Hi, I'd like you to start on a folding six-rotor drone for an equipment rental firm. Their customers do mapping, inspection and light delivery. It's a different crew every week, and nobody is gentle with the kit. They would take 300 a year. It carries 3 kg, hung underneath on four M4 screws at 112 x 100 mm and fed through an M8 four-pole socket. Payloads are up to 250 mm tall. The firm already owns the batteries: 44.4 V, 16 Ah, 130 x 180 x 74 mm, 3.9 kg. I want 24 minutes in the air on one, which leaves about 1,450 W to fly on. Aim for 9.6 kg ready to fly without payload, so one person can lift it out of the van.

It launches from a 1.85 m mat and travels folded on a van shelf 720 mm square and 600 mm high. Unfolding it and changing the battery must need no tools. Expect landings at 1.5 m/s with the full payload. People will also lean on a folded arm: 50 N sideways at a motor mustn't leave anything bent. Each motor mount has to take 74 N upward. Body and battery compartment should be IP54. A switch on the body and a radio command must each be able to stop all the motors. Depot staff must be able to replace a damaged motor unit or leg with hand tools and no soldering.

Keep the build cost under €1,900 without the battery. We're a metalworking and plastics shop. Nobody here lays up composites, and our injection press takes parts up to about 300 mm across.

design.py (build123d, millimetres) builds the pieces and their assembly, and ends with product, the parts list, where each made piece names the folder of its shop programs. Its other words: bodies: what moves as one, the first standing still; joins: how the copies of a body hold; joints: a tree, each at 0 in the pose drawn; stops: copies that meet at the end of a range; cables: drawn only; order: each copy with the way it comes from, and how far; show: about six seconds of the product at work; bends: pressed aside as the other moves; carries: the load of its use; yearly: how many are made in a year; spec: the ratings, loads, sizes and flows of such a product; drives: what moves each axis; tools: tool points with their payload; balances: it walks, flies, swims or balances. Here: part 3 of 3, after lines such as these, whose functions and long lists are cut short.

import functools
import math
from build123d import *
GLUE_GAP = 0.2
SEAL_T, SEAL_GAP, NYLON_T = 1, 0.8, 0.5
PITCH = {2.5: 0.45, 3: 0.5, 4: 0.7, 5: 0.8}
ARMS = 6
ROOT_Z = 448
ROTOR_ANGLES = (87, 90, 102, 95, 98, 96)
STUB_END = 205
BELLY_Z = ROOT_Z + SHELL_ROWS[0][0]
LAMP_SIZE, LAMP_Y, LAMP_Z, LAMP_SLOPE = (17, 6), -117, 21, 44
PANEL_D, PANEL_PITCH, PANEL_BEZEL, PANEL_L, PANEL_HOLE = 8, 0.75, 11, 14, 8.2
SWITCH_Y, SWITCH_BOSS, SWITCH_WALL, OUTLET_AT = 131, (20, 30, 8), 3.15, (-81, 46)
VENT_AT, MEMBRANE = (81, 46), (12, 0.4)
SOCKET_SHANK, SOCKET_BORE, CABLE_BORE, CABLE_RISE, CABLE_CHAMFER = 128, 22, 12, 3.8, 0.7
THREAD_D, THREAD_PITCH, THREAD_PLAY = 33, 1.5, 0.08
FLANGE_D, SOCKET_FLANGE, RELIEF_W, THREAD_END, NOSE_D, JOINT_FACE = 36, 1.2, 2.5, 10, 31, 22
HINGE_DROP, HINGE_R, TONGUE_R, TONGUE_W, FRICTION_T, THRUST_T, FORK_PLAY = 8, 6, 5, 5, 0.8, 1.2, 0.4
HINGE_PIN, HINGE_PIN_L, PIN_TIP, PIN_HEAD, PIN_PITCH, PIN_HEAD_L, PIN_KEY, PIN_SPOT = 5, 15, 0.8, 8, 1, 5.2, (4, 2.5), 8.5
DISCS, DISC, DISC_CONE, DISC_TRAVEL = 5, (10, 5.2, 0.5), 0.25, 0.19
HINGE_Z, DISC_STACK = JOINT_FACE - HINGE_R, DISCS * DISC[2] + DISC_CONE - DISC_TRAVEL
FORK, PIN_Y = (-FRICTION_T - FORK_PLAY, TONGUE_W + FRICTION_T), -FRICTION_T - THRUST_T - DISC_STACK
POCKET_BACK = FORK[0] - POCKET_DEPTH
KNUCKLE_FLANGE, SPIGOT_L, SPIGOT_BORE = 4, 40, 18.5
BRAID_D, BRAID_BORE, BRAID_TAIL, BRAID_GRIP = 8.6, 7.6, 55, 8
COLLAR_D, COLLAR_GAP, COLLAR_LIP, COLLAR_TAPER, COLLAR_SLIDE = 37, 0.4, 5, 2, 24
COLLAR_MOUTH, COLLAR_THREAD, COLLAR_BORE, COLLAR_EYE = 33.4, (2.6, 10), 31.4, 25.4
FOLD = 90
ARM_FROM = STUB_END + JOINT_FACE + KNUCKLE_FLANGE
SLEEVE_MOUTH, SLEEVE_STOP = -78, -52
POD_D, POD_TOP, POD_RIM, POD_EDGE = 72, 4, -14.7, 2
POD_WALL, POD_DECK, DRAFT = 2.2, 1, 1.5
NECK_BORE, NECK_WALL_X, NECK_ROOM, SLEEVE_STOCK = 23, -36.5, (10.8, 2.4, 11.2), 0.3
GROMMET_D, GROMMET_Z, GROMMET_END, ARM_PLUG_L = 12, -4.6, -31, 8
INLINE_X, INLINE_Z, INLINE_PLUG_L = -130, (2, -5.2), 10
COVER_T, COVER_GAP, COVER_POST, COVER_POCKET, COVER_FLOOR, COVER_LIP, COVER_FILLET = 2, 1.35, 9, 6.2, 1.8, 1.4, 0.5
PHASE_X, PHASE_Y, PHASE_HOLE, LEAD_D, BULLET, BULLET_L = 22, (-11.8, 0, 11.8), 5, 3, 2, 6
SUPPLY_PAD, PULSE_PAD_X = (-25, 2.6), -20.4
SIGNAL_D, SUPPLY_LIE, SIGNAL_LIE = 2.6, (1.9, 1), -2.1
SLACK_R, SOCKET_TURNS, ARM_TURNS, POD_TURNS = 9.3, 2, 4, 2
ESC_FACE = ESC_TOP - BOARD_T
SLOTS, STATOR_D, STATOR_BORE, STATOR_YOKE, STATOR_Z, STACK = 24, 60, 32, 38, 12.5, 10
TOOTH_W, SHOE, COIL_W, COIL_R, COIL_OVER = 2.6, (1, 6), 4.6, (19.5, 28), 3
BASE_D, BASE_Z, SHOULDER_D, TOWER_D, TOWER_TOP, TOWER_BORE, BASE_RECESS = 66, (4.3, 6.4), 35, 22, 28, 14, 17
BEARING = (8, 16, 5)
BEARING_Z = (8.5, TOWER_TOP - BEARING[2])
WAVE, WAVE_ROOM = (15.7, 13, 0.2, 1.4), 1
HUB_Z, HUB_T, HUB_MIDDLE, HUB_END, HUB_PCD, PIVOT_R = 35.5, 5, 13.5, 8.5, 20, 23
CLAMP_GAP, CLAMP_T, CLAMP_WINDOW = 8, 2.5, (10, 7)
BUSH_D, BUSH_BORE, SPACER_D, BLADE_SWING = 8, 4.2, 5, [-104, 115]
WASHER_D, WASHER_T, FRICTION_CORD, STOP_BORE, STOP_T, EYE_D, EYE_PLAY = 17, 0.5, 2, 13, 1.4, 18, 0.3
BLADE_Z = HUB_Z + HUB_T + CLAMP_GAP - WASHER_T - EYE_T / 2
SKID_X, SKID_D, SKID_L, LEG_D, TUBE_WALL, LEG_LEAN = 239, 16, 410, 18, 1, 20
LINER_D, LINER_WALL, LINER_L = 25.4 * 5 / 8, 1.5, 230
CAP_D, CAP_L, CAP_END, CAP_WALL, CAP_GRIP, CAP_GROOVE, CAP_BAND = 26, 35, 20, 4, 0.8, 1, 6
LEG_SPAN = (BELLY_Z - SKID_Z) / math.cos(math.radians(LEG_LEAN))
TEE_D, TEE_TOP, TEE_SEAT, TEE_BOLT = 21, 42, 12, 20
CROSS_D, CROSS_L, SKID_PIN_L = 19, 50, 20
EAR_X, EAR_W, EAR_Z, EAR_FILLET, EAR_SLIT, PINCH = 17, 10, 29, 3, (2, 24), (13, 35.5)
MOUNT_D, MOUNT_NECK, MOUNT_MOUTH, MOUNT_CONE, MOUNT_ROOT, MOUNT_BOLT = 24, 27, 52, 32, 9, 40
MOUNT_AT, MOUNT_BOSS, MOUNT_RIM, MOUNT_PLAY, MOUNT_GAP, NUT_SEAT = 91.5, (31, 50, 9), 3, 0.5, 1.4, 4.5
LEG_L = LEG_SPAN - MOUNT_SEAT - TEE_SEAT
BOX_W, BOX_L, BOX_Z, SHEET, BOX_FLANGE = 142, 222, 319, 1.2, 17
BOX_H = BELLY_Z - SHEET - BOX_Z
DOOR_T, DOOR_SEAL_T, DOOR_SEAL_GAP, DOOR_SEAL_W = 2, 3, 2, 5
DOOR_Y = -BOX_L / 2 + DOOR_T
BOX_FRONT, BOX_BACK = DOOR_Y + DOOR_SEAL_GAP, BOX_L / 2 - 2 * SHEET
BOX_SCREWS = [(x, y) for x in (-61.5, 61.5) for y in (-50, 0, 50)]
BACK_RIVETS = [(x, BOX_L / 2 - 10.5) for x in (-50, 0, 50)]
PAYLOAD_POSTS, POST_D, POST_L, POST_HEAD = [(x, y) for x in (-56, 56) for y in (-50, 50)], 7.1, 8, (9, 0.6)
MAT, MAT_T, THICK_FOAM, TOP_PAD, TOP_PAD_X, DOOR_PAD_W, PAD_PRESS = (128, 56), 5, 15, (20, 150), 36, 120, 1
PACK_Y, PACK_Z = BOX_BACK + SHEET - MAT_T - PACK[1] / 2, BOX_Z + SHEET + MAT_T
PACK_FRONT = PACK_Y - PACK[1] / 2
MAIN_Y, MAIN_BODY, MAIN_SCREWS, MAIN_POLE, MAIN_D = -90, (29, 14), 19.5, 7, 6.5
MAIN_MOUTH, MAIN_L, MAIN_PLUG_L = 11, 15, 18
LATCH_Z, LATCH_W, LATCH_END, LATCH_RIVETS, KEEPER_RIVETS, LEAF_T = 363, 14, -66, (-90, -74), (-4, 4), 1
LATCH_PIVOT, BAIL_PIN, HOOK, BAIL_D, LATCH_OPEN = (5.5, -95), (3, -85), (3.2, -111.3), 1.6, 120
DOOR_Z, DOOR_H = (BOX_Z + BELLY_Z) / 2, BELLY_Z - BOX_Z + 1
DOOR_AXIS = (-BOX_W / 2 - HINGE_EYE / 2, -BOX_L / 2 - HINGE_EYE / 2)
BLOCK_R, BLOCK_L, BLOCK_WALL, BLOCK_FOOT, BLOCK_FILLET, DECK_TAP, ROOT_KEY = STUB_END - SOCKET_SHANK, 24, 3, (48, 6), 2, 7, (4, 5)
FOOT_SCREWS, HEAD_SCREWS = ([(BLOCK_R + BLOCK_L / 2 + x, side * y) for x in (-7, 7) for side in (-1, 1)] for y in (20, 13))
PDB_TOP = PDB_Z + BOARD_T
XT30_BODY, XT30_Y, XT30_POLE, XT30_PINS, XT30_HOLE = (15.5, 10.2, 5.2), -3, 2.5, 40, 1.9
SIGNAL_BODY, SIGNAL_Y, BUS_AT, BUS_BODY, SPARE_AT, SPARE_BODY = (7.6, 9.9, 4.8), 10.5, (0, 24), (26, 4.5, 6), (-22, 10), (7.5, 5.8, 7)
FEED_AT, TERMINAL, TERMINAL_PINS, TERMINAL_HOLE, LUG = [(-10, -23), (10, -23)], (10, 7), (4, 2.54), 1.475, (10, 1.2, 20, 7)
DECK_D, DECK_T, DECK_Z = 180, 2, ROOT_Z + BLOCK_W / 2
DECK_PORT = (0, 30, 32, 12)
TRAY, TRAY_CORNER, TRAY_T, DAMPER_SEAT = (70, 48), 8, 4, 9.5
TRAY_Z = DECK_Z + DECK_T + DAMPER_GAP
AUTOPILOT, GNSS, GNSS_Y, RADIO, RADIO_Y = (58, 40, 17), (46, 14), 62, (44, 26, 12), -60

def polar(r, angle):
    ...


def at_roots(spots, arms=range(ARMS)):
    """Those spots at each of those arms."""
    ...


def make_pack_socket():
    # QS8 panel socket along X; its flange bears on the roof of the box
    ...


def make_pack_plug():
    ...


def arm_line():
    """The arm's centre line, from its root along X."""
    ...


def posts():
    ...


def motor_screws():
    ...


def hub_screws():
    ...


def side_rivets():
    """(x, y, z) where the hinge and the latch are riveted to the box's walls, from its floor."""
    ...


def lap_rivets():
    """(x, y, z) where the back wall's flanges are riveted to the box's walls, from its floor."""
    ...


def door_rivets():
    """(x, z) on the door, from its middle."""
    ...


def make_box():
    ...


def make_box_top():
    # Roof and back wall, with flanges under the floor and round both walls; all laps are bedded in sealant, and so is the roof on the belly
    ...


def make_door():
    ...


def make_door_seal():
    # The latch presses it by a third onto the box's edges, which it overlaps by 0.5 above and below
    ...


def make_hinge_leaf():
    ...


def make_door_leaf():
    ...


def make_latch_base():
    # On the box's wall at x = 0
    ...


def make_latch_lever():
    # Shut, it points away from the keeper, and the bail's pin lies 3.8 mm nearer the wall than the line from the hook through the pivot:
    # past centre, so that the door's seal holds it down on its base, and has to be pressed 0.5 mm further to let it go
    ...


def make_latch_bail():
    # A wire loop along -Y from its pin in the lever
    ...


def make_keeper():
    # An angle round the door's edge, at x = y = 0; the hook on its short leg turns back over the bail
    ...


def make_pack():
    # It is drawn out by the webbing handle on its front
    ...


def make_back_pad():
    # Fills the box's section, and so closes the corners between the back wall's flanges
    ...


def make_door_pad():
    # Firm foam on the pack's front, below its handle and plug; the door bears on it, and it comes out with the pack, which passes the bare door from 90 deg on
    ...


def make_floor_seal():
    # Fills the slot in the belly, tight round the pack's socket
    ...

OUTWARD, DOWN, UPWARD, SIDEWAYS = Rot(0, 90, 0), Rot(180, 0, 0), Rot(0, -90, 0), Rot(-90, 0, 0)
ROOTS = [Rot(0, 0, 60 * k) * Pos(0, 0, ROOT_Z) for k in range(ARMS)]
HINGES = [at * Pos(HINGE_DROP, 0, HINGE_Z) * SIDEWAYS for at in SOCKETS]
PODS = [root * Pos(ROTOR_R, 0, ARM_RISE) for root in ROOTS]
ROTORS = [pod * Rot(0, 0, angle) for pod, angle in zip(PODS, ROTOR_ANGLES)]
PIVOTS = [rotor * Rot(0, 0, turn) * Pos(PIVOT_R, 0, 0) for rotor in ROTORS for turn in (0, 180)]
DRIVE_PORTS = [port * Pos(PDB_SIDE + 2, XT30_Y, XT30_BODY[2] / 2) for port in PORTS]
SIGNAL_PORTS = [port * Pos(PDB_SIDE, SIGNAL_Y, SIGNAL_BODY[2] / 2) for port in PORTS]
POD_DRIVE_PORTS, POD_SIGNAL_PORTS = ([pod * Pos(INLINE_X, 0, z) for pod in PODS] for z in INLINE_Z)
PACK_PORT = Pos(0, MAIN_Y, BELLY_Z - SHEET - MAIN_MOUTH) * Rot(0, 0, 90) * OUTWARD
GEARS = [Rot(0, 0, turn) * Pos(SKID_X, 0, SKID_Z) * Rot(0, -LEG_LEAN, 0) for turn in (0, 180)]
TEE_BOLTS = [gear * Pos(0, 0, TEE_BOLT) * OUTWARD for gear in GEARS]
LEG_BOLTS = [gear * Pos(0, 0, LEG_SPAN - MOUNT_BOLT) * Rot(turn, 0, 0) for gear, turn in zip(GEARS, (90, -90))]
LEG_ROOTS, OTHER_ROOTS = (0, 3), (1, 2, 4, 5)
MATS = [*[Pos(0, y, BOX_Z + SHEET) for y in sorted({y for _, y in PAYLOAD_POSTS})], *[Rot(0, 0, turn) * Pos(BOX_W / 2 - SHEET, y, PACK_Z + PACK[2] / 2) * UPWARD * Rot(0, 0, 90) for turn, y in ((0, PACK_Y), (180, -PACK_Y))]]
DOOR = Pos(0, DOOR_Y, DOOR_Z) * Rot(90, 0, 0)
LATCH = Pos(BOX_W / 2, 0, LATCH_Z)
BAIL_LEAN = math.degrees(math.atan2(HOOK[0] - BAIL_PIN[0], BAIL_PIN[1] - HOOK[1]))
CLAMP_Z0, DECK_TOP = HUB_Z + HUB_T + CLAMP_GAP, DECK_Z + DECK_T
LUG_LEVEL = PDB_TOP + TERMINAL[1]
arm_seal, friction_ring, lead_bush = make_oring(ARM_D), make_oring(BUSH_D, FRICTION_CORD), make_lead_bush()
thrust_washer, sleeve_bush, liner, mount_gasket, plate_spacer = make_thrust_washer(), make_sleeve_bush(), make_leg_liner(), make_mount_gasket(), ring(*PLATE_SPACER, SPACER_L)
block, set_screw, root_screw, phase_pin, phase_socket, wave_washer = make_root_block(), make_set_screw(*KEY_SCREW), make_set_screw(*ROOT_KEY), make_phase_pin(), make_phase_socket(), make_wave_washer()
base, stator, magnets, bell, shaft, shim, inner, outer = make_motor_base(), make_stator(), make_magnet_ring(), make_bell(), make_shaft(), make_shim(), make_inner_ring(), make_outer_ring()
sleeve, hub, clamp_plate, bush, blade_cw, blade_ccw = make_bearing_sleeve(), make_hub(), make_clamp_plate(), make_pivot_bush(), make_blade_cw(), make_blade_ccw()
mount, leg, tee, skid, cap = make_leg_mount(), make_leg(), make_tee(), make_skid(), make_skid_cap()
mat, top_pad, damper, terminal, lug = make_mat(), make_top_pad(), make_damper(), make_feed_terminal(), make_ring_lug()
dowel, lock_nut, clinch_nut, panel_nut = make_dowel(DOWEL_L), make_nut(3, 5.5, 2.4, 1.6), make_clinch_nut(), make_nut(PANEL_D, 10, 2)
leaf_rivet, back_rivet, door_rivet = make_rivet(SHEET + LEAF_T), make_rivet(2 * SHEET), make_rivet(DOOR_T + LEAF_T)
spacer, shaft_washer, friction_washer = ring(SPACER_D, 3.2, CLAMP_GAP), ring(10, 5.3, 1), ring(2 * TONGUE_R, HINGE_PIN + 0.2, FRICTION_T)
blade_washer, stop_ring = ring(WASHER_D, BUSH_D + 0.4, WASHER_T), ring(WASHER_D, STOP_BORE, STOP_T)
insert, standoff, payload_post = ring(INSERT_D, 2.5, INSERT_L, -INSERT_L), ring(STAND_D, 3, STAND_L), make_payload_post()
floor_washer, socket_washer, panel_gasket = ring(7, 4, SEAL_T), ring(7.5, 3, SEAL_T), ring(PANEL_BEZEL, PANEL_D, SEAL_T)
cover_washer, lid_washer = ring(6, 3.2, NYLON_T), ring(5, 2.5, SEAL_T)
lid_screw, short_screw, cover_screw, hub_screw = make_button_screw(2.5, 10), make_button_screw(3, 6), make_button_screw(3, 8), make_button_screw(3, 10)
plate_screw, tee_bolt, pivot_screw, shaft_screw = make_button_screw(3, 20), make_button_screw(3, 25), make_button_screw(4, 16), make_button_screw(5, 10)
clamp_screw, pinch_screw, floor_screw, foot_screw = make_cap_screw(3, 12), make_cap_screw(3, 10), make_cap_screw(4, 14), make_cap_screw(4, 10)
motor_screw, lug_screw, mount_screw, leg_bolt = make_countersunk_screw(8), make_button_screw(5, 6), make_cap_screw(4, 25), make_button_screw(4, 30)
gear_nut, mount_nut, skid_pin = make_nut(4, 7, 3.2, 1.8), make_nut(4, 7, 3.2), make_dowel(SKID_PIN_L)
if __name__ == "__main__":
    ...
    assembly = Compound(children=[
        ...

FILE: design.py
        *[pod * Pos(*at, ESC_FACE - COVER_FLOOR) * DOWN * cover_washer for pod in PODS for at in posts()],  # Cover washer
        *[pod * Pos(*at, ESC_FACE - COVER_FLOOR - NYLON_T) * DOWN * cover_screw for pod in PODS for at in posts()],  # Cover screw
        *[pod * base for pod in PODS],  # Motor base
        *[pod * Pos(*at, POD_DECK + 0.04) * DOWN * motor_screw for pod in PODS for at in motor_screws()],  # Motor screw
        *[pod * Pos(PHASE_X, y, 0) * lead_bush for pod in PODS for y in PHASE_Y],  # Lead bush

        *[pod * Pos(PHASE_X, y, 0) * phase_pin for pod in PODS for y in PHASE_Y],  # Phase pin
        *[pod * Pos(0, 0, STATOR_Z) * stator for pod in PODS],  # Stator
        *[pod * Pos(0, 0, BEARING_Z[1] - (WAVE_ROOM + WAVE[3]) / 2) * wave_washer for pod in PODS],  # Wave washer
        *[pod * Pos(0, 0, z) * outer for pod in PODS for z in BEARING_Z],  # Bearing outer ring
        *[rotor * Pos(0, 0, z) * inner for rotor in ROTORS for z in BEARING_Z],  # Bearing inner ring
        *[rotor * Pos(0, 0, BEARING_Z[0] + BEARING[2]) * sleeve for rotor in ROTORS],  # Bearing sleeve
        *[rotor * magnets for rotor in ROTORS],  # Magnet ring
        *[rotor * bell for rotor in ROTORS],  # Bell
        *[rotor * shaft for rotor in ROTORS],  # Shaft
        *[rotor * Pos(0, 0, TOWER_TOP) * shim for rotor in ROTORS],  # Shim
        *[rotor * Pos(0, 0, BEARING_Z[0] - 1) * shaft_washer for rotor in ROTORS],  # Shaft washer
        *[rotor * Pos(0, 0, BEARING_Z[0] - 1) * DOWN * shaft_screw for rotor in ROTORS],  # Shaft screw
        *[rotor * Pos(0, 0, HUB_Z) * hub for rotor in ROTORS],  # Hub
        *[rotor * Pos(*at, HUB_Z + HUB_T) * hub_screw for rotor in ROTORS for at in hub_screws()[::2]],  # Hub screw
        *[rotor * Pos(*at, HUB_Z + HUB_T) * spacer for rotor in ROTORS for at in hub_screws()[1::2]],  # Spacer
        *[rotor * Pos(0, 0, CLAMP_Z0) * clamp_plate for rotor in ROTORS],  # Clamp plate
        *[rotor * Pos(*at, CLAMP_Z0 + CLAMP_T) * plate_screw for rotor in ROTORS for at in hub_screws()[1::2]],  # Plate screw
        *[pivot * Pos(0, 0, HUB_Z + HUB_T) * bush for pivot in PIVOTS],  # Pivot bush
        *[pivot * Pos(0, 0, HUB_Z + HUB_T + (STOP_T + EYE_PLAY) / 2) * friction_ring for pivot in PIVOTS],  # Friction ring
        *[pivot * Pos(0, 0, HUB_Z + HUB_T) * stop_ring for pivot in PIVOTS],  # Stop ring
        *[pivot * Pos(0, 0, CLAMP_Z0 - WASHER_T) * blade_washer for pivot in PIVOTS],  # Blade washer
        *[pivot * Pos(0, 0, CLAMP_Z0 + CLAMP_T) * pivot_screw for pivot in PIVOTS],  # Pivot screw
        *[pivot * Pos(0, 0, BLADE_Z) * blade_cw for n, pivot in enumerate(PIVOTS) if n // 2 % 2 == 0],  # Blade CW
        *[pivot * Pos(0, 0, BLADE_Z) * blade_ccw for n, pivot in enumerate(PIVOTS) if n // 2 % 2 == 1],  # Blade CCW
        *[gear * Pos(0, 0, LEG_SPAN) * mount for gear in GEARS],  # Leg mount
        *[Pos(*at, BELLY_Z - MOUNT_GAP) * mount_gasket for at in at_roots([(MOUNT_AT, 0)], LEG_ROOTS)],  # Mount gasket
        *[Pos(*at, BELLY_Z - NUT_SEAT) * DOWN * floor_washer for at in at_roots(FOOT_SCREWS, LEG_ROOTS)],  # Mount washer
        *[Pos(*at, BELLY_Z - NUT_SEAT - SEAL_GAP) * DOWN * mount_nut for at in at_roots(FOOT_SCREWS, LEG_ROOTS)],  # Mount nut
        *[gear * Pos(0, 0, TEE_SEAT) * leg for gear in GEARS],  # Leg
        *[gear * Pos(0, 0, TEE_SEAT + LEG_L) * liner for gear in GEARS],  # Leg liner
        *[gear * tee for gear in GEARS],  # Tee
        *[gear * Rot(90, 0, 0) * skid for gear in GEARS],  # Skid
        *[gear * OUTWARD * Pos(0, 0, -SKID_PIN_L / 2) * skid_pin for gear in GEARS],  # Skid pin
        *[gear * Rot(turn, 0, 0) * Pos(0, 0, SKID_L / 2) * cap for gear in GEARS for turn in (90, -90)],  # Skid cap
        *[at * Pos(0, 0, TEE_D / 2) * tee_bolt for at in TEE_BOLTS],  # Tee bolt
        *[at * DOWN * Pos(0, 0, TEE_D / 2) * lock_nut for at in TEE_BOLTS],  # Tee nut
        *[gear * Pos(PINCH[0], -EAR_W / 2, PINCH[1]) * Rot(90, 0, 0) * pinch_screw for gear in GEARS],  # Pinch screw
        *[at * Pos(0, 0, MOUNT_D / 2) * leg_bolt for at in LEG_BOLTS],  # Leg bolt
        *[at * DOWN * Pos(0, 0, MOUNT_D / 2) * gear_nut for at in LEG_BOLTS],  # Leg nut
        Pos(0, 0, BOX_Z) * make_box(),  # Box-1
        Pos(0, 0, BOX_Z) * make_box_top(),  # Box top-1
        *[Pos(*at, BOX_Z + BOX_H - SHEET) * DOWN * clinch_nut for at in BOX_SCREWS],  # Box nut
        *[Pos(*at, BOX_Z + SHEET) * back_rivet for at in BACK_RIVETS],  # Back rivet
        *[Pos(x + math.copysign(SHEET, x), y, BOX_Z + z) * (OUTWARD if x > 0 else UPWARD) * back_rivet for x, y, z in lap_rivets()],  # Lap rivet
        *[Pos(*at, BOX_Z + SHEET) * DOWN * payload_post for at in PAYLOAD_POSTS],  # Payload post
        DOOR * make_door(),  # Door-1
        DOOR * DOWN * make_door_seal(),  # Door seal-1
        Pos(0, (PACK_FRONT - PAD_PRESS + DOOR_Y) / 2, PACK_Z + 1) * make_door_pad(),  # Door pad-1
        Pos(*DOOR_AXIS, DOOR_Z) * make_hinge_leaf(),  # Hinge leaf-1
        Pos(*DOOR_AXIS, DOOR_Z) * make_door_leaf(),  # Door leaf-1
        LATCH * make_latch_base(),  # Latch base-1
        LATCH * make_latch_lever(),  # Latch lever-1
        LATCH * Pos(*BAIL_PIN) * Rot(0, 0, BAIL_LEAN) * make_latch_bail(),  # Latch bail-1
        Pos(BOX_W / 2, -BOX_L / 2, LATCH_Z) * make_keeper(),  # Keeper-1
        *[Pos(x + math.copysign(LEAF_T, x), y, BOX_Z + z) * (OUTWARD if x > 0 else UPWARD) * leaf_rivet for x, y, z in side_rivets()],  # Side rivet
        *[DOOR * Pos(*at, DOOR_T + LEAF_T) * door_rivet for at in door_rivets()],  # Door rivet
        *[at * mat for at in MATS],  # Mat
        *[Pos(x, PACK_Y, BOX_Z + BOX_H - THICK_FOAM) * top_pad for x in (-TOP_PAD_X, TOP_PAD_X)],  # Top pad
        Pos(0, BOX_BACK + SHEET, BOX_Z + (BOX_H + SHEET) / 2) * Rot(90, 0, 0) * make_back_pad(),  # Back pad-1
        Pos(0, PACK_Y, PACK_Z) * make_pack(),  # Pack-1
        PACK_PORT * make_pack_socket(),  # Pack socket-1
        PACK_PORT * make_pack_plug(),  # Pack plug-1
        *[Pos(x, MAIN_Y, BELLY_Z) * socket_washer for x in (-MAIN_SCREWS, MAIN_SCREWS)],  # Socket washer
        *[Pos(x, MAIN_Y, BELLY_Z + SEAL_GAP) * short_screw for x in (-MAIN_SCREWS, MAIN_SCREWS)],  # Socket screw
        Pos(0, MAIN_Y, BELLY_Z) * make_floor_seal(),  # Floor seal-1
    ])


# ---------------------------------------------------------------- product

def made(name, material, finish, **more):
    return {name: {"folder": name.lower().replace(" ", "_"), "material": material, "finish": finish, **more}}


def bought(name, sold_as, finish=None, material=None, grams=None, **more):
    facts = {"bought": sold_as, "finish": finish, "material": material, "grams": grams, **more}
    return {name: {key: value for key, value in facts.items() if value is not None}}


def thread(male, d, pitch, start, end):
    return {"male": male, "d": d, "pitch": pitch, "from": list(start), "to": list(end)}


ALLOY, ANODISED, BLACK, CARBON, WHITE = "aluminium 6061-T6", "black anodised", "#18181a paint", "#333335 paint", "#f2efe8 paint"
STRONG, LATCH_UNIT = "aluminium 7075-T6", "over-centre draw latch 45 mm, stainless"
PANEL_THREAD = [thread(True, PANEL_D, PANEL_PITCH, (0, 0, 0), (0, 0, -PANEL_L))]
MOTOR = "frameless outrunner motor 6010, 140 rpm/V, 44.4 V, 660 W lasting"
PIECES = (
    made("Shell", "PA6", WHITE) | made("Lid", "ASA", "#f2efe8 plastic") | made("Lid gasket", "foam", "black foam")
    | made("Floor plate", STRONG, ANODISED) | made("Root block", ALLOY, ANODISED) | made("Deck", ALLOY, ANODISED) | made("Tray", ALLOY, ANODISED)
    | made("Power board", "FR4", "green plastic") | made("Controller", "FR4", "green plastic")
    | made("Arm socket", ALLOY, ANODISED, threads=[thread(True, THREAD_D, THREAD_PITCH, (0, 0, SOCKET_FLANGE + RELIEF_W), (0, 0, THREAD_END)),
                                                   thread(False, PIN_HEAD, PIN_PITCH, (HINGE_DROP, POCKET_BACK, HINGE_Z), (HINGE_DROP, PIN_Y - PIN_HEAD_L, HINGE_Z))])
    | made("Hinge pin", "stainless steel 303", "stainless steel", threads=[thread(True, PIN_HEAD, PIN_PITCH, (0, 0, 0), (0, 0, -PIN_HEAD_L))])
    | made("Collar", ALLOY, ANODISED, threads=[thread(False, THREAD_D, THREAD_PITCH, (0, 0, COLLAR_THREAD[0]), (0, 0, COLLAR_THREAD[1]))])
    | made("Knuckle", STRONG, ANODISED) | made("Arm", "aluminium 6061-T4", CARBON) | made("Plug holder", "foam", "black foam")
    | made("Thrust washer", "stainless spring steel 301", "stainless steel") | made("Sleeve bush", "foam", "black foam") | made("Leg liner", STRONG, "aluminium") | made("Mount gasket", "foam", "black foam")
    | made("Pod housing", "aluminium A380", BLACK) | made("Pod cover", "PA6-GF30", "black plastic") | made("Pod gasket", "foam", "black foam") | made("Lens", "PC", "#f4eeee plastic")
    | made("Motor base", ALLOY, ANODISED) | made("Bell", ALLOY, ANODISED) | made("Shaft", "stainless steel 303", "stainless steel") | made("Bearing sleeve", "stainless steel 303", "stainless steel")
    | made("Hub", ALLOY, ANODISED) | made("Clamp plate", ALLOY, ANODISED) | made("Pivot bush", "stainless steel 303", "stainless steel")
    | made("Blade CW", "PA6-GF30", "#3a3a3a plastic") | made("Blade CCW", "PA6-GF30", "#3a3a3a plastic")
    | made("Leg mount", ALLOY, ANODISED) | made("Leg", STRONG, CARBON) | made("Tee", ALLOY, ANODISED) | made("Skid", STRONG, CARBON) | made("Skid cap", "rubber EPDM", "#3c3c3c rubber")
    | made("Box", "aluminium 5052-H32", ANODISED) | made("Box top", "aluminium 5052-H32", ANODISED) | made("Door", "aluminium 5052-H32", ANODISED)
    | made("Mat", "foam", "black foam") | made("Top pad", "foam", "black foam") | made("Back pad", "foam", "black foam") | made("Door pad", "foam", "black foam")
    | made("Door seal", "foam", "black foam") | made("Floor seal", "foam", "black foam")
    | bought("Stator", MOTOR, "copper", "electrical steel M270-35A", 115) | bought("Magnet ring", MOTOR, BLACK, "mild steel S235", 68)
    | bought("Bearing outer ring", "BEARING 688") | bought("Bearing inner ring", "BEARING 688")
    | bought("Wave washer", "bearing preload wave washer 13 x 15.7 x 0.2, free height 1.4", "blackened steel", "spring steel", 0.1, flexible=True)
    | bought("Disc spring", "disc spring DIN 2093 A 10", "blackened steel", "spring steel", 0.2, flexible=True) | bought("Friction washer", "fibre friction washer 5.2 x 10 x 0.8", "#7a3b2a plastic", "phenolic laminate", 0.1)
    | bought("Lead sleeve", "self-closing braided cable sleeve 8 mm", "black fabric", "fabric", 0.6)
    | bought("Phase pin", "bullet plug 2 mm, gold plated, 25 A", "brass", "brass C360", 0.4) | bought("Phase socket", "bullet socket 2 mm, gold plated, 25 A", "brass", "brass C360", 0.2)
    | bought("Shim", "shim ring 8 x 10.5 x 1.5", "stainless steel", "stainless steel 304", 0.4) | bought("Spacer", "round spacer 5 x 3.2 x 8", "aluminium", ALLOY, 0.3)
    | bought("Thermal pad", "thermal gap pad 30 x 34 x 2.5, 3 W/mK", "#8fa3b8 rubber", "silicone", 6) | bought("Grommet", "split three-hole cable grommet for a 12 mm hole", "black rubber", "rubber EPDM", 0.5)
    | bought("Lead bush", "sealing bush 3 x 5", "black rubber", "silicone", 0.1) | bought("Arm plug", "split three-hole sealing insert for a 22 mm bore", "black rubber", "rubber EPDM", 4)
    | bought("Joint seal", "ORING 31x1.5", material="rubber NBR") | bought("Arm seal", "ORING 25x1.5", material="rubber NBR")
    | bought("Root screw", "ISO4026 M4x5", "blackened steel") | bought("Root pin", "ISO2338 3x4") | bought("Set screw", "ISO4026 M2.5x4", "blackened steel")
    | bought("Autopilot", "flight controller with gyroscopes, accelerometers and barometer, 5 V 2.5 W", "#404048 plastic", "ABS", 60)
    | bought("Satellite receiver", "GNSS receiver with compass, 5 V 0.5 W", "black plastic", "ABS", 32) | bought("Radio", "control and telemetry radio 2.4 GHz with a 60 V relay on its stop channel, 5 V 1 W", "black plastic", "ABS", 20)
    | bought("Status lamp", "LED status lamp module 5 V 0.2 W", "#8a8580 plastic", "PC", 1) | bought("Vent", "self-adhesive membrane vent 12 mm, IP67", "white plastic", "PET", 0.1)
    | bought("Arming switch", "sealed latching push button 8 mm, 60 V 0.1 A", "stainless steel", "stainless steel 304", 4, threads=PANEL_THREAD)
    | bought("Payload outlet", "M8 round panel socket with cap, 4 poles, 60 V 3 A, IP67", "black plastic", "PA6", 5, threads=PANEL_THREAD)
    | bought("Panel nut", "panel nut M8 x 0.75", "stainless steel", "stainless steel 304", 0.6, threads=[thread(False, PANEL_D, PANEL_PITCH, (0, 0, 0), (0, 0, 2))])
    | bought("Panel gasket", "flat gasket 8 x 11 x 1", "black rubber", "rubber NBR", 0.1)
    | bought("Feed terminal", "through-hole power terminal M5, 16 pins, 180 A", "tin", "brass C360", 5.5, threads=[thread(False, 5, 0.8, (0, 0, TERMINAL[1]), (0, 0, 1))])
    | bought("Ring lug", "crimp ring lug 10 mm2, M5", "tin", "copper", 3.5) | bought("Lug screw", "ISO7380 M5x6")
    | bought("Damper", "hollow vibration damping ball 11 x 8, 30 Shore A, 0.5 N/mm", "#3060c0 rubber", "silicone", 0.4)
    | bought("Pack", "lithium polymer battery 12S 44.4 V 16 Ah 15 C, with handle, protection board and thermistor", "#303848 plastic", "PVC", 3900)
    | bought("Pack socket", "QS8 panel socket, 110 A lasting, 180 A peak", "black plastic", "PA6", 18, threads=[thread(False, 3, 0.5, (-MAIN_MOUTH, y, 0), (4 - MAIN_MOUTH, y, 0)) for y in (-MAIN_SCREWS, MAIN_SCREWS)])
    | bought("Pack plug", "QS8-S anti-spark plug, 110 A lasting, 180 A peak", "black plastic", "PA6", 16)
    | bought("Drive socket", "XT30PW-F board socket, 15 A lasting, 30 A peak", "#e8c020 plastic", "PA6", 1.5) | bought("Drive plug", "XT30 plug, 15 A lasting, 30 A peak", "#e8c020 plastic", "PA6", 1)
    | bought("Pod drive socket", "XT30 cable socket, 15 A lasting, 30 A peak", "#e8c020 plastic", "PA6", 1) | bought("Pod drive plug", "XT30 plug, 15 A lasting, 30 A peak", "#e8c020 plastic", "PA6", 1)
    | bought("Signal socket", "JST PH side-entry header, 4 pins", "white plastic", "PA6", 0.3) | bought("Signal plug", "JST PH plug, 4 pins", "white plastic", "PA6", 0.2)
    | bought("Pod signal socket", "2 mm wire-to-wire socket, 4 pins", "white plastic", "PA6", 0.3) | bought("Pod signal plug", "2 mm wire-to-wire plug, 4 pins", "white plastic", "PA6", 0.3)
    | bought("Outlet socket", "JST XH header, 2 pins", "white plastic", "PA6", 0.2) | bought("Outlet plug", "JST XH plug, 2 pins", "white plastic", "PA6", 0.2)
    | bought("Bus socket", "JST PH header, 12 pins", "white plastic", "PA6", 0.8) | bought("Bus plug", "JST PH plug, 12 pins", "white plastic", "PA6", 0.8)
    | bought("Hinge leaf", "butt hinge 70 x 30, stainless", BLACK, "stainless steel 304", 11) | bought("Door leaf", "butt hinge 70 x 30, stainless", BLACK, "stainless steel 304", 9)
    | bought("Latch base", LATCH_UNIT, "stainless steel", "stainless steel 304", 4) | bought("Latch lever", LATCH_UNIT, "stainless steel", "stainless steel 304", 5)
    | bought("Latch bail", LATCH_UNIT, "stainless steel", "stainless steel 304", 1.4)
    | bought("Keeper", "corner keeper for a draw latch", "stainless steel", "stainless steel 304", 2)
    | bought("Standoff", "STANDOFF M3x25") | bought("Lid insert", "INSERT M2.5x3") | bought("Box nut", "CLINCH M4")
    | bought("Payload post", "blind self-clinching standoff M4 x 8", BLACK, "mild steel S235", 2, threads=[thread(False, 4, PITCH[4], (0, 0, POST_L), (0, 0, 1))])
    | bought("Lid screw", "ISO7380 M2.5x10", WHITE) | bought("Deck screw", "ISO7380 M3x8") | bought("Socket screw", "ISO7380 M3x6") | bought("Floor screw", "ISO4762 M4x14")
    | bought("Foot screw", "ISO4762 M4x10") | bought("Board screw", "ISO7380 M3x6") | bought("Pinch screw", "ISO4762 M3x10", "stainless steel")
    | bought("Floor washer", "bonded sealing washer M4", "black rubber", "rubber NBR", 0.2) | bought("Socket washer", "bonded sealing washer M3", "black rubber", "rubber NBR", 0.2)
    | bought("Mount washer", "bonded sealing washer M4", "black rubber", "rubber NBR", 0.2)
    | bought("Cover washer", "nylon sealing washer 3.2 x 6 x 0.5", "black plastic", "PA6", 0.02) | bought("Lid washer", "flat rubber washer 2.5 x 5 x 1", "black rubber", "rubber EPDM", 0.02)
    | bought("Clamp screw", "ISO4762 M3x12", "stainless steel") | bought("Cover screw", "ISO7380 M3x8") | bought("Motor screw", "ISO10642 M3x8")
    | bought("Shaft screw", "ISO7380 M5x10") | bought("Shaft washer", "ISO7089 M5")
    | bought("Hub screw", "ISO7380 M3x10") | bought("Plate screw", "ISO7380 M3x20") | bought("Pivot screw", "ISO7380 M4x16")
    | bought("Blade washer", "nylon washer 8.4 x 17 x 0.5", "black plastic", "PA6", 0.1) | bought("Stop ring", "nylon washer 13 x 17 x 1.4", "black plastic", "PA6", 0.2) | bought("Friction ring", "ORING 8x2", material="rubber NBR")
    | bought("Tee bolt", "ISO7380 M3x25") | bought("Tee nut", "ISO10511 M3") | bought("Leg bolt", "ISO7380 M4x30") | bought("Leg nut", "ISO10511 M4", "blackened steel")
    | bought("Mount screw", "ISO4762 M4x25") | bought("Mount nut", "ISO4032 M4", "blackened steel") | bought("Skid pin", "ISO2338 3x20") | bought("Plate spacer", "round spacer 8 x 4.3 x 4", "aluminium", ALLOY, 0.4)
    | bought("Back rivet", "RIVET 2x2.4", BLACK) | bought("Lap rivet", "RIVET 2x2.4", BLACK) | bought("Side rivet", "RIVET 2x2.2", BLACK) | bought("Door rivet", "RIVET 2x3", BLACK)
)


def of(name, k=0, each=1):
    """The copies of a piece that belong to arm or leg k."""
    return [f"{name}-{k * each + i + 1}" for i in range(each)]


def point(place, *at):
    return [round(v, 3) for v in (place * Pos(*at)).position]


def way(place, *along):
    return [round(v, 6) for v in (place * Pos(*along)).position - place.position]


def put(copies, along=None, travel=30):
    return {"put": copies, "from": list(along), "travel": travel} if along else {"put": copies}


def group(name, *steps):
    return {"group": name, "steps": list(steps)}


def cable(d, colour, *stations):
    """Stations are (body, place, point, direction), the last two in that place's coordinates."""
    return {"d": d, "finish": f"{colour} rubber", "through": [[body, point(place, *at), way(place, *Vector(along).normalized())] for body, place, at, along in stations]}


def blades(k):
    return of("Blade CCW" if k % 2 else "Blade CW", k // 2, 2)


UP, BELOW, AHEAD, ASTERN, X, HERE = (0, 0, 1), (0, 0, -1), (0, -1, 0), (0, 1, 0), (1, 0, 0), Location()
UNSCREWED = COLLAR_SLIDE / THREAD_PITCH * 360
ON_ARM = {"Knuckle": 1, "Friction washer": 2, "Lead sleeve": 1, "Sleeve bush": 1, "Lead bush": 3, "Phase pin": 3, "Phase socket": 3, "Arm": 1, "Root pin": 1, "Plug holder": 1, "Pod drive socket": 1, "Pod drive plug": 1, "Pod signal socket": 1, "Pod signal plug": 1,
          "Pod housing": 1, "Set screw": 1, "Clamp screw": 2, "Grommet": 1, "Thermal pad": 1, "Controller": 1, "Lens": 1, "Pod gasket": 1,
          "Pod cover": 1, "Cover washer": 4, "Cover screw": 4, "Motor base": 1, "Motor screw": 4, "Stator": 1, "Wave washer": 1, "Bearing outer ring": 2}
ON_ROTOR = {"Bearing inner ring": 2, "Bearing sleeve": 1, "Magnet ring": 1, "Bell": 1, "Shaft": 1, "Shim": 1, "Shaft washer": 1, "Shaft screw": 1, "Hub": 1, "Hub screw": 2, "Spacer": 2, "Clamp plate": 1,
            "Plate screw": 2, "Pivot bush": 2, "Friction ring": 2, "Stop ring": 2, "Blade washer": 2, "Pivot screw": 2}
LOCKED = [("Shaft screw", 1, "Shaft"), ("Hub screw", 2, "Bell"), ("Plate screw", 2, "Bell"), ("Pivot screw", 2, "Hub"), ("Motor screw", 4, "Motor base"), ("Clamp screw", 2, "Pod housing"),
          ("Set screw", 1, "Pod housing"), ("Cover screw", 4, "Pod housing"), ("Hinge pin", 1, "Arm socket"), ("Root screw", 1, "Root block"), ("Deck screw", 4, "Root block")]

BODIES = {"frame": ["Shell-1"], "door": ["Door-1", "Door seal-1", "Door leaf-1", "Keeper-1", *of("Door rivet", 0, 4)], "latch": ["Latch lever-1"], "bail": ["Latch bail-1"]}
JOINTS = [
    {"name": "latch", "type": "hinge", "on": "frame", "moves": "latch", "at": point(LATCH, *LATCH_PIVOT), "axis": [0, 0, -1], "range": [0, LATCH_OPEN], "holds_by": ["Latch bail-1", "Keeper-1"]},
    {"name": "bail", "type": "hinge", "on": "latch", "moves": "bail", "at": point(LATCH, *BAIL_PIN), "axis": [0, 0, 1], "slack": True},
    {"name": "door", "type": "hinge", "on": "frame", "moves": "door", "at": [*DOOR_AXIS, DOOR_Z], "axis": [0, 0, -1], "range": [0, 110], "after": {"latch": LATCH_OPEN, "bail": LATCH_OPEN}, "holds_by": ["Keeper-1", "Latch bail-1"]},
]
STOPS = [{"joint": "door", "at": 0, "between": ["Door seal-1", "Box-1"]}, {"joint": "latch", "at": 0, "between": ["Latch lever-1", "Latch base-1"]}]
JOINS = [*[[copy, "Shell-1", "glue"] for copy in ("Lid gasket-1", "Status lamp-1", "Vent-1", "Box top-1")],
         *[[copy, "Box top-1", "glue"] for copy in ("Box-1", "Back pad-1", "Floor seal-1", *of("Top pad", 0, 2))], *[[mat, "Box-1", "glue"] for mat in of("Mat", 0, 4)],
         ["Door seal-1", "Door-1", "glue"], ["Door pad-1", "Pack-1", "glue"], ["Autopilot-1", "Tray-1", "glue"], ["Satellite receiver-1", "Deck-1", "glue"], ["Radio-1", "Deck-1", "glue"],
         *[[f"{name} socket-1", "Power board-1", "solder"] for name in ("Bus", "Outlet")], *[[f"{name} plug-1", f"{name} socket-1", "press"] for name in ("Bus", "Outlet", "Pack")],
         *[[terminal, "Power board-1", "solder"] for terminal in of("Feed terminal", 0, 2)],
         *[[insert, "Shell-1", "press"] for insert in of("Lid insert", 0, ARMS)], *[[post, "Floor plate-1", "press"] for post in of("Standoff", 0, 4)],
         *[[damper, plate, "snap"] for damper in of("Damper", 0, 4) for plate in ("Deck-1", "Tray-1")], *[[nut, "Box-1", "press"] for nut in of("Box nut", 0, 6) + of("Payload post", 0, 4)]]
JOINS += [[copy, into, "glue"] for screws, threads in (
    (of("Floor screw", 0, 6), of("Box nut", 0, 6)), (of("Board screw", 0, 4), of("Standoff", 0, 4)),
    (of("Foot screw", 0, 16) + of("Mount screw", 0, 8), ["Floor plate-1"] * 4 * ARMS), (of("Socket screw", 0, 2), ["Pack socket-1"] * 2), (of("Lug screw", 0, 2), of("Feed terminal", 0, 2)),
    (of("Mount nut", 0, 8), of("Mount screw", 0, 8)), (of("Pinch screw", 0, 2), of("Tee", 0, 2)), (of("Panel nut", 0, 2), ["Arming switch-1", "Payload outlet-1"])) for copy, into in zip(screws, threads)]
for k in range(2):
    n = k + 1
    JOINS += [[f"{a}-{n}", f"{b}-{n}", how] for a, b, how in (
        ("Skid", "Tee", "glue"), ("Skid pin", "Tee", "press"), ("Tee", "Leg", "clamp"), ("Leg liner", "Leg", "glue"), ("Leg mount", "Leg", "clamp"), ("Mount gasket", "Leg mount", "glue"))]
    JOINS += [[cap, f"Skid-{n}", "press"] for cap in of("Skid cap", k, 2)]
for k, (root, pod) in enumerate(zip(ROOTS, PODS)):
    n = k + 1
    BODIES |= {f"arm {n}": [c for name, each in ON_ARM.items() for c in of(name, k, each)], f"collar {n}": of("Collar", k) + of("Arm seal", k),
               f"rotor {n}": [c for name, each in ON_ROTOR.items() for c in of(name, k, each)]}
    JOINTS += [
        {"name": f"fold {n}", "type": "hinge", "on": "frame", "moves": f"arm {n}", "at": point(HINGES[k], 0, 0, 0), "axis": way(root, 0, 1, 0), "range": [0, FOLD],
         "after": {f"collar {n}": UNSCREWED}, "holds_by": [of("Friction washer", k, 2)[0], f"Thrust washer-{n}"]},
        {"name": f"collar {n}", "type": "screw", "on": f"arm {n}", "moves": f"collar {n}", "at": point(root, STUB_END, 0, 0), "axis": way(root, *X), "pitch": THREAD_PITCH, "range": [0, UNSCREWED],
         "comes_out": True, "holds_by": [f"Arm seal-{n}", f"Arm-{n}"]},
        {"name": f"rotor {n}", "type": "hinge", "on": f"arm {n}", "moves": f"rotor {n}", "at": point(pod, 0, 0, HUB_Z), "axis": [0, 0, 1 if k % 2 else -1]},
    ]
    STOPS += [{"joint": f"fold {n}", "at": angle, "between": [f"Knuckle-{n}", f"Arm socket-{n}"]} for angle in (0, FOLD)]
    for i, (letter, blade) in enumerate(zip("ab", blades(k))):
        BODIES[f"blade {n}{letter}"] = [blade]
        JOINTS += [{"name": f"blade {n}{letter}", "type": "hinge", "on": f"rotor {n}", "moves": f"blade {n}{letter}", "at": point(PIVOTS[2 * k + i], 0, 0, BLADE_Z), "axis": [0, 0, 1], "range": BLADE_SWING if k % 2 else [-a for a in BLADE_SWING[::-1]],
                    "holds_by": [blade, of("Friction ring", k, 2)[i]]}]
    JOINS += [[f"{a}-{n}", f"{b}-{n}", how] for a, b, how in (
        ("Arm socket", "Root block", "glue"), ("Arm plug", "Arm socket", "press"), ("Lead sleeve", "Sleeve bush", "glue"), ("Sleeve bush", "Knuckle", "glue"), ("Knuckle", "Arm", "glue"), ("Root pin", "Knuckle", "press"), ("Pod housing", "Arm", "clamp"),
        ("Plug holder", "Arm", "press"), ("Pod drive plug", "Plug holder", "press"), ("Pod signal plug", "Plug holder", "press"),
        ("Grommet", "Pod housing", "press"), ("Lens", "Pod housing", "glue"), ("Thermal pad", "Pod housing", "glue"), ("Stator", "Motor base", "glue"), ("Magnet ring", "Bell", "glue"), ("Shaft", "Bell", "press"),
        *[(f"{name} plug", f"{name} socket", "press") for name in ("Drive", "Signal", "Pod drive", "Pod signal")])]
    JOINS += [[f"Arm socket-{n}", "Shell-1", "glue"], [f"Drive socket-{n}", "Power board-1", "solder"], [f"Signal socket-{n}", "Power board-1", "solder"], [of("Bearing outer ring", k, 2)[0], f"Motor base-{n}", "glue"]]
    JOINS += [[copy, f"{into}-{n}", "glue"] for name, each, into in [*LOCKED, ("Friction washer", 2, "Knuckle")] for copy in of(name, k, each)]
    for bush, pin, socket in zip(*(of(name, k, 3) for name in ("Lead bush", "Phase pin", "Phase socket"))):
        JOINS += [[bush, f"Motor base-{n}", "press"], [pin, bush, "glue"], [socket, f"Controller-{n}", "solder"]]


def socket_steps(k):
    """The hinge is built aside, near ear down; then it goes through the stub into the root block, and is turned until its set screw finds the slot."""
    n, out, across = k + 1, way(ROOTS[k], *X), way(ROOTS[k], 0, 1, 0)
    inward, back, (near, far) = [-v for v in out], [-v for v in across], of("Friction washer", k, 2)
    return [
        group(f"braid {n}", put(of("Lead sleeve", k)), put(of("Sleeve bush", k), out, 10)),
        group(f"knuckle {n}", put(of("Knuckle", k)), put([near], back, 10), put([far], across, 10), put([f"@braid {n}"], out, BRAID_TAIL + SPIGOT_L + 10)),
        group(f"socket {n}", put(of("Arm socket", k)), put(of("Joint seal", k), out, 25), *[put([piece], out, 15) for piece in of("Disc spring", k, DISCS) + of("Thrust washer", k)],
              put([f"@knuckle {n}"], out, BRAID_TAIL + 5), put(of("Hinge pin", k), back), put(of("Arm plug", k), inward, 15)),
        put([f"@socket {n}"], out, SOCKET_SHANK + 5), put(of("Root screw", k), UP, 20),
    ]


def arm_steps(k):
    """Motor and pod are built aside. The pod's pigtails are plugged to the arm's leads in the open, the pair is pushed into the tube, and the tube into the sleeve."""
    n, out, across = k + 1, way(ROOTS[k], *X), way(ROOTS[k], 0, 1, 0)
    inward, back = [-v for v in out], [-v for v in across]
    lower, upper = zip(of("Bearing outer ring", k, 2), of("Bearing inner ring", k, 2))
    return [
        group(f"bell {n}", put(of("Bell", k)), put(of("Shaft", k), UP), put(of("Magnet ring", k), BELOW), put(of("Shim", k), BELOW)),
        group(f"motor {n}", put(of("Motor base", k)), put(list(lower), BELOW, 15), put(of("Bearing sleeve", k), UP, 20), put(of("Wave washer", k), UP, 10), put(list(upper), UP, 10),
              put(of("Lead bush", k, 3), UP, 10), put(of("Phase pin", k, 3), UP, 20), put(of("Stator", k), UP), put([f"@bell {n}"], UP), put(of("Shaft washer", k), BELOW, 10), put(of("Shaft screw", k), BELOW, 20)),
        group(f"board {n}", put(of("Controller", k)), put(of("Phase socket", k, 3), BELOW, 10)),
        group(f"plugs {n}", put(of("Plug holder", k)), put(of("Pod drive plug", k) + of("Pod signal plug", k), out, 20), put(of("Pod drive socket", k) + of("Pod signal socket", k), inward, 10)),
        group(f"tube {n}", put(of("Arm", k)), put([f"@plugs {n}"], out, SLEEVE_STOP - INLINE_X + XT30_BODY[0])),
        group(f"pod {n}", put(of("Pod housing", k)), put(of("Grommet", k), inward, 50), put([f"@motor {n}"], UP, 20), put(of("Motor screw", k, 4), BELOW), put(of("Thermal pad", k), BELOW),
              put([f"@board {n}"], BELOW), put(of("Lens", k), out, 10), put(of("Pod gasket", k), BELOW, 10), put(of("Pod cover", k), BELOW, 20), put(of("Cover washer", k, 4), BELOW), put(of("Cover screw", k, 4), BELOW),
              put([f"@tube {n}"], inward), put(of("Set screw", k), across, 10), put(of("Clamp screw", k, 2), back, 25)),
        group(f"collar {n}", put(of("Collar", k)), put(of("Arm seal", k), out, 10)),
        put([f"@collar {n}"], out, 70), put([f"@pod {n}"], out, 45), put(of("Root pin", k), BELOW, 10),
    ]


def propeller_steps(k):
    return [put(copies, UP) for copies in (of("Hub", k), of("Hub screw", k, 2), of("Pivot bush", k, 2) + of("Spacer", k, 2), of("Friction ring", k, 2), of("Stop ring", k, 2), blades(k), of("Blade washer", k, 2),
                                           of("Clamp plate", k), of("Pivot screw", k, 2) + of("Plate screw", k, 2))]


def under_ledge(copy, at):
    """In by the hatch, outward under its ledge, and down onto the floor."""
    return {"put": [copy], "path": [[0, 0, 20], [-at[0] / 2, -at[1] / 2, 0], [0, 0, 60]]}

def gear_steps(k):
    """All of it goes on from outside, and comes off again: the mount by four nuts, the leg by one bolt."""
    n, along, out, ahead = k + 1, way(GEARS[k], *UP), way(GEARS[k], *X), way(GEARS[k], 0, 1, 0)
    caps, astern = of("Skid cap", k, 2), [-v for v in ahead]
    return [group(f"mount {n}", put(of("Leg mount", k)), put(of("Mount gasket", k), UP, 10)), put([f"@mount {n}"], BELOW), put(of("Mount washer", k, 4), BELOW, 15), put(of("Mount nut", k, 4), BELOW, 15),
            group(f"leg {n}", put(of("Leg", k)), put(of("Leg liner", k), along, LINER_L + 5)),
            group(f"gear {n}", put(of("Tee", k)), put(of("Skid", k), ahead, (SKID_L + CROSS_L) / 2), put(of("Skid pin", k), out), put(caps[:1], astern, CAP_L), put(caps[1:], ahead, CAP_L),
                  put([f"@leg {n}"], along, TEE_TOP), put(of("Tee bolt", k), out), put(of("Tee nut", k), [-v for v in out], 10), put(of("Pinch screw", k), astern, 15)),
            put([f"@gear {n}"], [-v for v in along], MOUNT_MOUTH), put(of("Leg bolt", k), AHEAD, 35), put(of("Leg nut", k), ASTERN, 10)]


ORDER = [
    put(["Shell-1"]), put(of("Lid insert", 0, ARMS), UP, 15), put(["Status lamp-1"], UP), under_ledge("Vent-1", VENT_AT),
    put(["Panel gasket-1"], ASTERN, 10), put(["Arming switch-1"], ASTERN, 25), {"put": ["Panel nut-1"], "path": [[0, -50, 0], [0, 0, 60]]},
    put(["Panel gasket-2"], BELOW, 10), put(["Payload outlet-1"], BELOW, 25), under_ledge("Panel nut-2", OUTLET_AT),
    group("roof", put(["Box top-1"]), put(["Back pad-1"], AHEAD, 20), put(of("Top pad", 0, 2), BELOW, 20)),
    group("box", put(["Box-1"]), put(of("Box nut", 0, 6), BELOW, 10), put(of("Payload post", 0, 4), UP, 15), put(of("Mat", 0, 4), AHEAD, BOX_L), put(["@roof"], ASTERN, BOX_L),
          put(of("Back rivet", 0, 3), BELOW, 10), put(of("Lap rivet", 0, 2), (-1, 0, 0), 10), put(of("Lap rivet", 1, 2), X, 10),
          put(["Pack socket-1"], BELOW, 15), put(of("Socket washer", 0, 2), UP, 10), put(of("Socket screw", 0, 2), UP, 10), put(["Floor seal-1"], UP, 10)),
    put(["@box"], BELOW), put(of("Plate spacer", 0, 6), UP, 80),
    group("floor", put(["Floor plate-1"]), put(of("Standoff", 0, 4), BELOW, 30)), put(["@floor"], UP, 80), put(of("Floor washer", 0, 6), UP, 80), put(of("Floor screw", 0, 6), UP, 80),
    put(of("Root block", 0, ARMS), UP, 70), put(of("Foot screw", 0, 16) + of("Mount screw", 0, 8), UP, 70), *gear_steps(0), *gear_steps(1), *[step for k in range(ARMS) for step in socket_steps(k)],
    group("power", put(["Power board-1"]), put(of("Drive socket", 0, ARMS) + of("Signal socket", 0, ARMS) + of("Feed terminal", 0, 2) + ["Bus socket-1", "Outlet socket-1"], UP, 15)),
    put(["@power"], UP, 50), put(of("Board screw", 0, 4), UP, 50), put(of("Ring lug", 0, 2), UP), put(of("Lug screw", 0, 2), UP),
    *[step for k in range(ARMS) for step in arm_steps(k)],
    *[put(of("Drive plug", k) + of("Signal plug", k), way(root, *X), 10) for k, root in enumerate(ROOTS)], put(["Bus plug-1", "Outlet plug-1"], UP, 10),
    group("deck", put(["Deck-1"]), put(of("Damper", 0, 4), UP, 10), put(["Tray-1"], UP, 10), put(["Autopilot-1", "Satellite receiver-1", "Radio-1"], UP, 10)),
    put(["@deck"], UP, 40), put(of("Deck screw", 0, 4 * ARMS), UP, 40), put(["Lid gasket-1"], UP, 15), put(["Lid-1"], UP), put(of("Lid washer", 0, ARMS), UP, 20), put(of("Lid screw", 0, ARMS), UP, 20),
    *[step for k in range(ARMS) for step in propeller_steps(k)],
    group("pack", put(["Pack-1"]), put(["Door pad-1"], AHEAD, 10)), put(["@pack"], AHEAD, BOX_L), put(["Pack plug-1"], BELOW, 12),
    group("door", put(["Door-1"]), put(["Hinge leaf-1", "Door leaf-1"], (-1, -1, 0), 10), put(["Keeper-1"], AHEAD, 10), put(of("Door rivet", 0, 4), AHEAD, 10), put(["Door seal-1"], ASTERN, 10)),
    put(["@door"], AHEAD, 50), put(of("Side rivet", 0, 2), (-1, 0, 0), 10), {"put": ["Latch base-1", "Latch lever-1", "Latch bail-1"], "path": [[0, -2, 0], [20, 0, 0]]}, put(of("Side rivet", 1, 2), X, 10),
]


def coil(body, place, line, y, z, turns):
    """Slack along a line: the three leads leave their places (y, z) in the bundle, wind round the tube's wall side by side, and come together again."""
    def at(t):
        swell = math.sin(math.pi / 2 * min(1, 2.5 * t, 2.5 * (1 - t))) ** 2
        side, up = polar(math.hypot(y, z) * (1 - swell) + SLACK_R * swell, math.degrees(math.atan2(z, y)) + 360 * turns * (t - math.sin(2 * math.pi * t) / 9))
        return line @ t + Vector(0, side, 0) + (line % t).cross(Vector(0, 1, 0)) * up

    steps = 10 * turns + 2
    return [(body, place, tuple(at(i / steps)), at(i / steps + 0.001) - at(i / steps - 0.001) if i % steps else line % (i / steps)) for i in range(steps + 1)]


def slack_line(start, end, rise):
    """Along a tube's axis, which it leaves past half way for a hole that much higher."""
    return Spline((start, 0, 0), (start + 0.55 * (end - start), 0, 0), (end, 0, rise), tangents=(X, X, X)).edge()


def arm_leads(k, d, colour, start, y, z, ports, back, side, end):
    """From a plug on the power board through socket, hinge and arm to the pod's plug; and from that through the grommet to the controller."""
    root, pod, arm = ROOTS[k], PODS[k], f"arm {k + 1}"
    return [cable(d, colour, start, ("frame", root, (BLOCK_R + 1, y, z), X), *coil("frame", root, SOCKET_SLACK, y, z, SOCKET_TURNS), ("frame", root, (STUB_END + THREAD_END, y, z + CABLE_RISE), X),
                  *[(arm, root, (STUB_END + JOINT_FACE + x, y, z + CABLE_RISE), X) for x in (KNUCKLE_FLANGE, BRAID_GRIP + MAT_T)],
                  *coil(arm, root * Pos(ARM_FROM, 0, 0), ARM_SLACK, y, z, ARM_TURNS), (arm, ports[k], (-back, side, 0), X)),
            cable(d, colour, (arm, ports[k], (INLINE_PLUG_L, side, 0), X), *coil(arm, pod, POD_SLACK, y, z, POD_TURNS)[5:-5],
                  (arm, pod, (NECK_WALL_X - 1, y, GROMMET_Z + z), X), (arm, pod, (NECK_WALL_X + 5, y, GROMMET_Z + z), X), (arm, pod, end, X))]


def fixed(d, colour, *stations):
    return cable(d, colour, *[("frame", HERE, at, along) for at, along in stations])


# The leads' slack lies in loose turns: 55 mm in the socket, of which the fold takes 25 at most, and 115 in the arm, which lets its two sockets come 20 clear of the tube.
# The pod's pigtails are 135 long, and their plugs reach 100 out of the sleeve. So a pod is plugged and unplugged in the open, with no pull on its solder joints
SOCKET_SLACK = slack_line(BLOCK_R + ARM_PLUG_L + 2, STUB_END + JOINT_FACE - BRAID_TAIL - 2, CABLE_RISE)
ARM_SLACK = arm_line().trim(*(along / arm_line().length for along in (SPIGOT_L, arm_line().length + INLINE_X - SLEEVE_STOP - XT30_BODY[0] - 12)))
POD_SLACK = slack_line(INLINE_X + INLINE_PLUG_L, NECK_WALL_X - 1, GROMMET_Z)

# Rails: 44.4 V (50.4 V full) from the pack: 35 A in hover with the payload, 90 A with all six drives at their lasting current, and 150 A at their peak.
#   A QS8 plug (110 A lasting, 180 A peak), 8 AWG leads and two 180 A terminals take it to the power board, which is laid out for 153 A.
#   There each arm has a 30 A fuse of its own, so that a short in one costs one rotor only; the payload's outlet has one of 3 A, and the converter one of 1 A.
#   5 V, 2 A from the power board's converter, by the bus lead to the autopilot, which feeds satellite receiver, radio and status lamp.
#   12 V and 3.3 V from two step-down converters on each controller, for its gate drivers and its processor.
# Motors: each has its own field-oriented controller in its pod (15 A lasting, 25 A peak), fed by a 16 AWG pair with an XT30 plug at each end, and plugged onto its three phase pins.
#   They have no brake or encoder. Pulses from the autopilot reach them by the bus lead, the power board and a signal lead in each arm, which takes back their current and temperature.
# Stop: the RUN loop goes from the power board through the arming switch and the radio's stop relay, and on by the signal leads to the enable pin of each controller's 12 V converter.
#   On the power board each arm's RUN core has a diode and 47k of its own: with one core shorted the other five enable pins keep 3.7 V (3.0 on an empty pack) against the 1.5 that they need.
#   22 uF there bridge a break of 0.5 s at a plug or contact, and the drives stop 0.7 s after the loop is opened.
#   Either contact takes the gate drivers' supply away, whatever the autopilot does. The switch is closed first, and the relay then from outside the rotors. The anti-spark plug cuts all power.
CUPS, PLUG_END, PILOT_Z = BELLY_Z - SHEET - MAIN_MOUTH + MAIN_L, BELLY_Z - SHEET - MAIN_MOUTH - MAIN_PLUG_L, TRAY_Z + TRAY_T + 6
BUS_TOP, SWITCH_TAGS, OUTLET_TAGS = PDB_TOP + BUS_BODY[2] + 2, SWITCH_Y + SEAL_GAP - PANEL_L - 5, BELLY_Z - SEAL_GAP + PANEL_L + 5
THIN, PAIR, POLES_LR, OVER_DECK = 1.3, ((-1.5, "red"), (1.5, "black")), ((-1, "red"), (1, "black")), DECK_TOP + 4
CORES = (*PAIR, (0, "yellow"))
CABLES = [
    *[lead for k in range(ARMS) for side, colour in POLES_LR for lead in arm_leads(k, LEAD_D, colour, ("frame", DRIVE_PORTS[k], (10, side * XT30_POLE, 0), X), side * SUPPLY_LIE[0], SUPPLY_LIE[1],
                                                                                   POD_DRIVE_PORTS, XT30_BODY[0], side * XT30_POLE, (SUPPLY_PAD[0], side * SUPPLY_PAD[1], ESC_FACE - 1.5))],
    *[lead for k in range(ARMS) for lead in arm_leads(k, SIGNAL_D, "grey", ("frame", SIGNAL_PORTS[k], (2, 0, 0), X), 0, SIGNAL_LIE, POD_SIGNAL_PORTS, SIGNAL_BODY[0], 0, (PULSE_PAD_X, 0, ESC_FACE - 1.3))],
    *[cable(LEAD_D, colour, (f"arm {k + 1}", pod, (PHASE_X, y, BASE_Z[1] + 1), UP), (f"arm {k + 1}", pod, (PHASE_X, y, STATOR_Z - COIL_OVER), UP))
      for k, pod in enumerate(PODS) for y, colour in zip(PHASE_Y, ("yellow", "blue", "red"))],
    *[fixed(MAIN_D, colour, ((side * MAIN_POLE, MAIN_Y, PLUG_END), BELOW), ((side * (MAIN_POLE + 21), MAIN_Y, PLUG_END - 21), (side, 0, 0)), ((side * (MAIN_POLE + 44), PACK_FRONT, PLUG_END - 21), (side * 0.4, 1, 0)))
      for side, colour in POLES_LR],
    *[fixed(MAIN_D, colour, ((side * MAIN_POLE, MAIN_Y, CUPS), UP), ((x, y - LUG[2], LUG_LEVEL + LUG[3] / 2), ASTERN)) for (side, colour), (x, y) in zip(POLES_LR, FEED_AT)],
    *[fixed(d, colour, ((x, BUS_AT[1], BUS_TOP), UP), ((x, DECK_PORT[1] + 2, OVER_DECK), UP), ((x, AUTOPILOT[1] / 2, PILOT_Z), AHEAD)) for d, colour, x in ((3, "grey", -4), (THIN, "red", 0), (THIN, "black", 2), (3, "grey", 6))],
    *[fixed(THIN, colour, ((12 + s, GNSS_Y - math.sqrt((GNSS[0] / 2) ** 2 - (12 + s) ** 2), DECK_TOP + 8), AHEAD), ((12 + s, AUTOPILOT[1] / 2, PILOT_Z), AHEAD)) for s, colour in CORES],
    *[fixed(THIN, colour, ((12 + s, RADIO_Y + RADIO[1] / 2, DECK_TOP + 7), ASTERN), ((12 + s, -AUTOPILOT[1] / 2, PILOT_Z), ASTERN)) for s, colour in CORES],
    *[fixed(THIN, colour, ((s, LAMP_Y + (LAMP_SIZE[1] - GLUE_GAP) / 2, ROOT_Z + LAMP_Z - 7), ASTERN), ((s - 12, -96, DECK_TOP), (-2, 3, 2)), ((s - 28, -70, DECK_TOP + 10), ASTERN), ((s - 20, -AUTOPILOT[1] / 2, PILOT_Z), ASTERN)) for s, colour in PAIR],
    # The RUN loop
    fixed(THIN, "orange", ((-11, BUS_AT[1], BUS_TOP), UP), ((-11, BUS_AT[1] + 8, BUS_TOP + 7), ASTERN), ((1.5, SWITCH_TAGS, ROOT_Z), ASTERN)),
    fixed(THIN, "orange", ((-1.5, SWITCH_TAGS, ROOT_Z), AHEAD), ((-9, 99, DECK_Z - 4), UP), ((-22, 84, OVER_DECK), (-1, -1, 0)), ((-59, 25, OVER_DECK), AHEAD), ((-59, -35, OVER_DECK), AHEAD), ((-RADIO[0] / 2, RADIO_Y - 3, OVER_DECK), X)),
    fixed(THIN, "orange", ((-RADIO[0] / 2, RADIO_Y, OVER_DECK), (-1, 0, 0)), ((-56, -35, OVER_DECK), ASTERN), ((-56, 12, OVER_DECK), ASTERN), ((-20, 31, OVER_DECK + 2), X), ((-11, 30, DECK_Z), (1, -1, -4)), ((-8.5, BUS_AT[1], BUS_TOP), BELOW)),
    # Power and data for the payload
    *[fixed(THIN, colour, ((OUTLET_AT[0] + s, OUTLET_AT[1], OUTLET_TAGS), UP), ((s - 62, 38 + s, DECK_Z - 5), (3, -2, 0)), ((SPARE_AT[0] + s - 9, SPARE_AT[1] + 6 + s, DECK_Z - 3), (3, -2, 0)),
            ((SPARE_AT[0] + s, SPARE_AT[1], PDB_TOP + SPARE_BODY[2] + 2), BELOW)) for s, colour in PAIR],
    fixed(2, "grey", ((*OUTLET_AT, OUTLET_TAGS), UP), ((-66, 28, DECK_Z - 12), (3, -4, 1)), ((-50, 10, DECK_Z), UP), ((-50, 10, TRAY_Z + TRAY_T), UP), ((-AUTOPILOT[0] / 2, 10, PILOT_Z + 5), X)),
]

SPLAY, PAYLOAD = 5, 3
SHOW = [
    *[{"move": {f"rotor {k + 1}": turns[k] * 360 for k in range(ARMS)}, "seconds": seconds, "steady": steady}
      for turns, seconds, steady in (((1,) * 6, 0.8, False), ((5,) * 6, 1.5, True), ((9, 9, 7, 7, 7, 9), 1.2, True), ((10,) * 6, 1, False))],
    {"move": {joint: value for n, angle in enumerate(ROTOR_ANGLES, 1)
              for joint, value in ((f"blade {n}a", 180 - angle - SPLAY), (f"blade {n}b", SPLAY - angle), (f"collar {n}", UNSCREWED))}, "seconds": 1},
    {"move": {f"fold {k + 1}": FOLD for k in range(ARMS)}, "seconds": 1.5},
]

product = {
    "name": "Folding hexacopter", "yearly": 300, "pieces": PIECES, "bodies": BODIES, "joins": JOINS, "joints": JOINTS, "stops": STOPS, "order": ORDER, "cables": CABLES, "balances": True,
    "bends": [[f"Lead sleeve-{n}", f"Arm socket-{n}"] for n in range(1, ARMS + 1)],
    # Each propeller lifts 23 N in hover with the payload, and 40 N at the rated torque; the top speed needs a full pack
    "drives": [{"joint": f"rotor {n}", "by": [f"Stator-{n}", f"Magnet ring-{n}"], "rated": 1.0, "peak": 1.6, "speed": 5500 * 6, "brake": False} for n in range(1, ARMS + 1)],
    # The user's payload is screwed to four M4 posts under the box, 112 x 100 apart, and plugged into the outlet in the belly
    "tools": [{"on": "Box-1", "at": [0, 0, BOX_Z + SHEET - POST_L], "payload_kg": PAYLOAD}], "carries": [{"on": of("Payload post", 0, 4), "newtons": 10 * PAYLOAD}],
    "show": SHOW,
    "spec": {"grams": 9600, "volts": 44.4, "watts": 1450, "run_hours": 0.4, "ip": 54,
             "loads": [{"on": "Pod housing-1", "newtons": 74, "way": [0, 0, 1], "at": point(PODS[0], 0, 0, POD_TOP)}]},
}
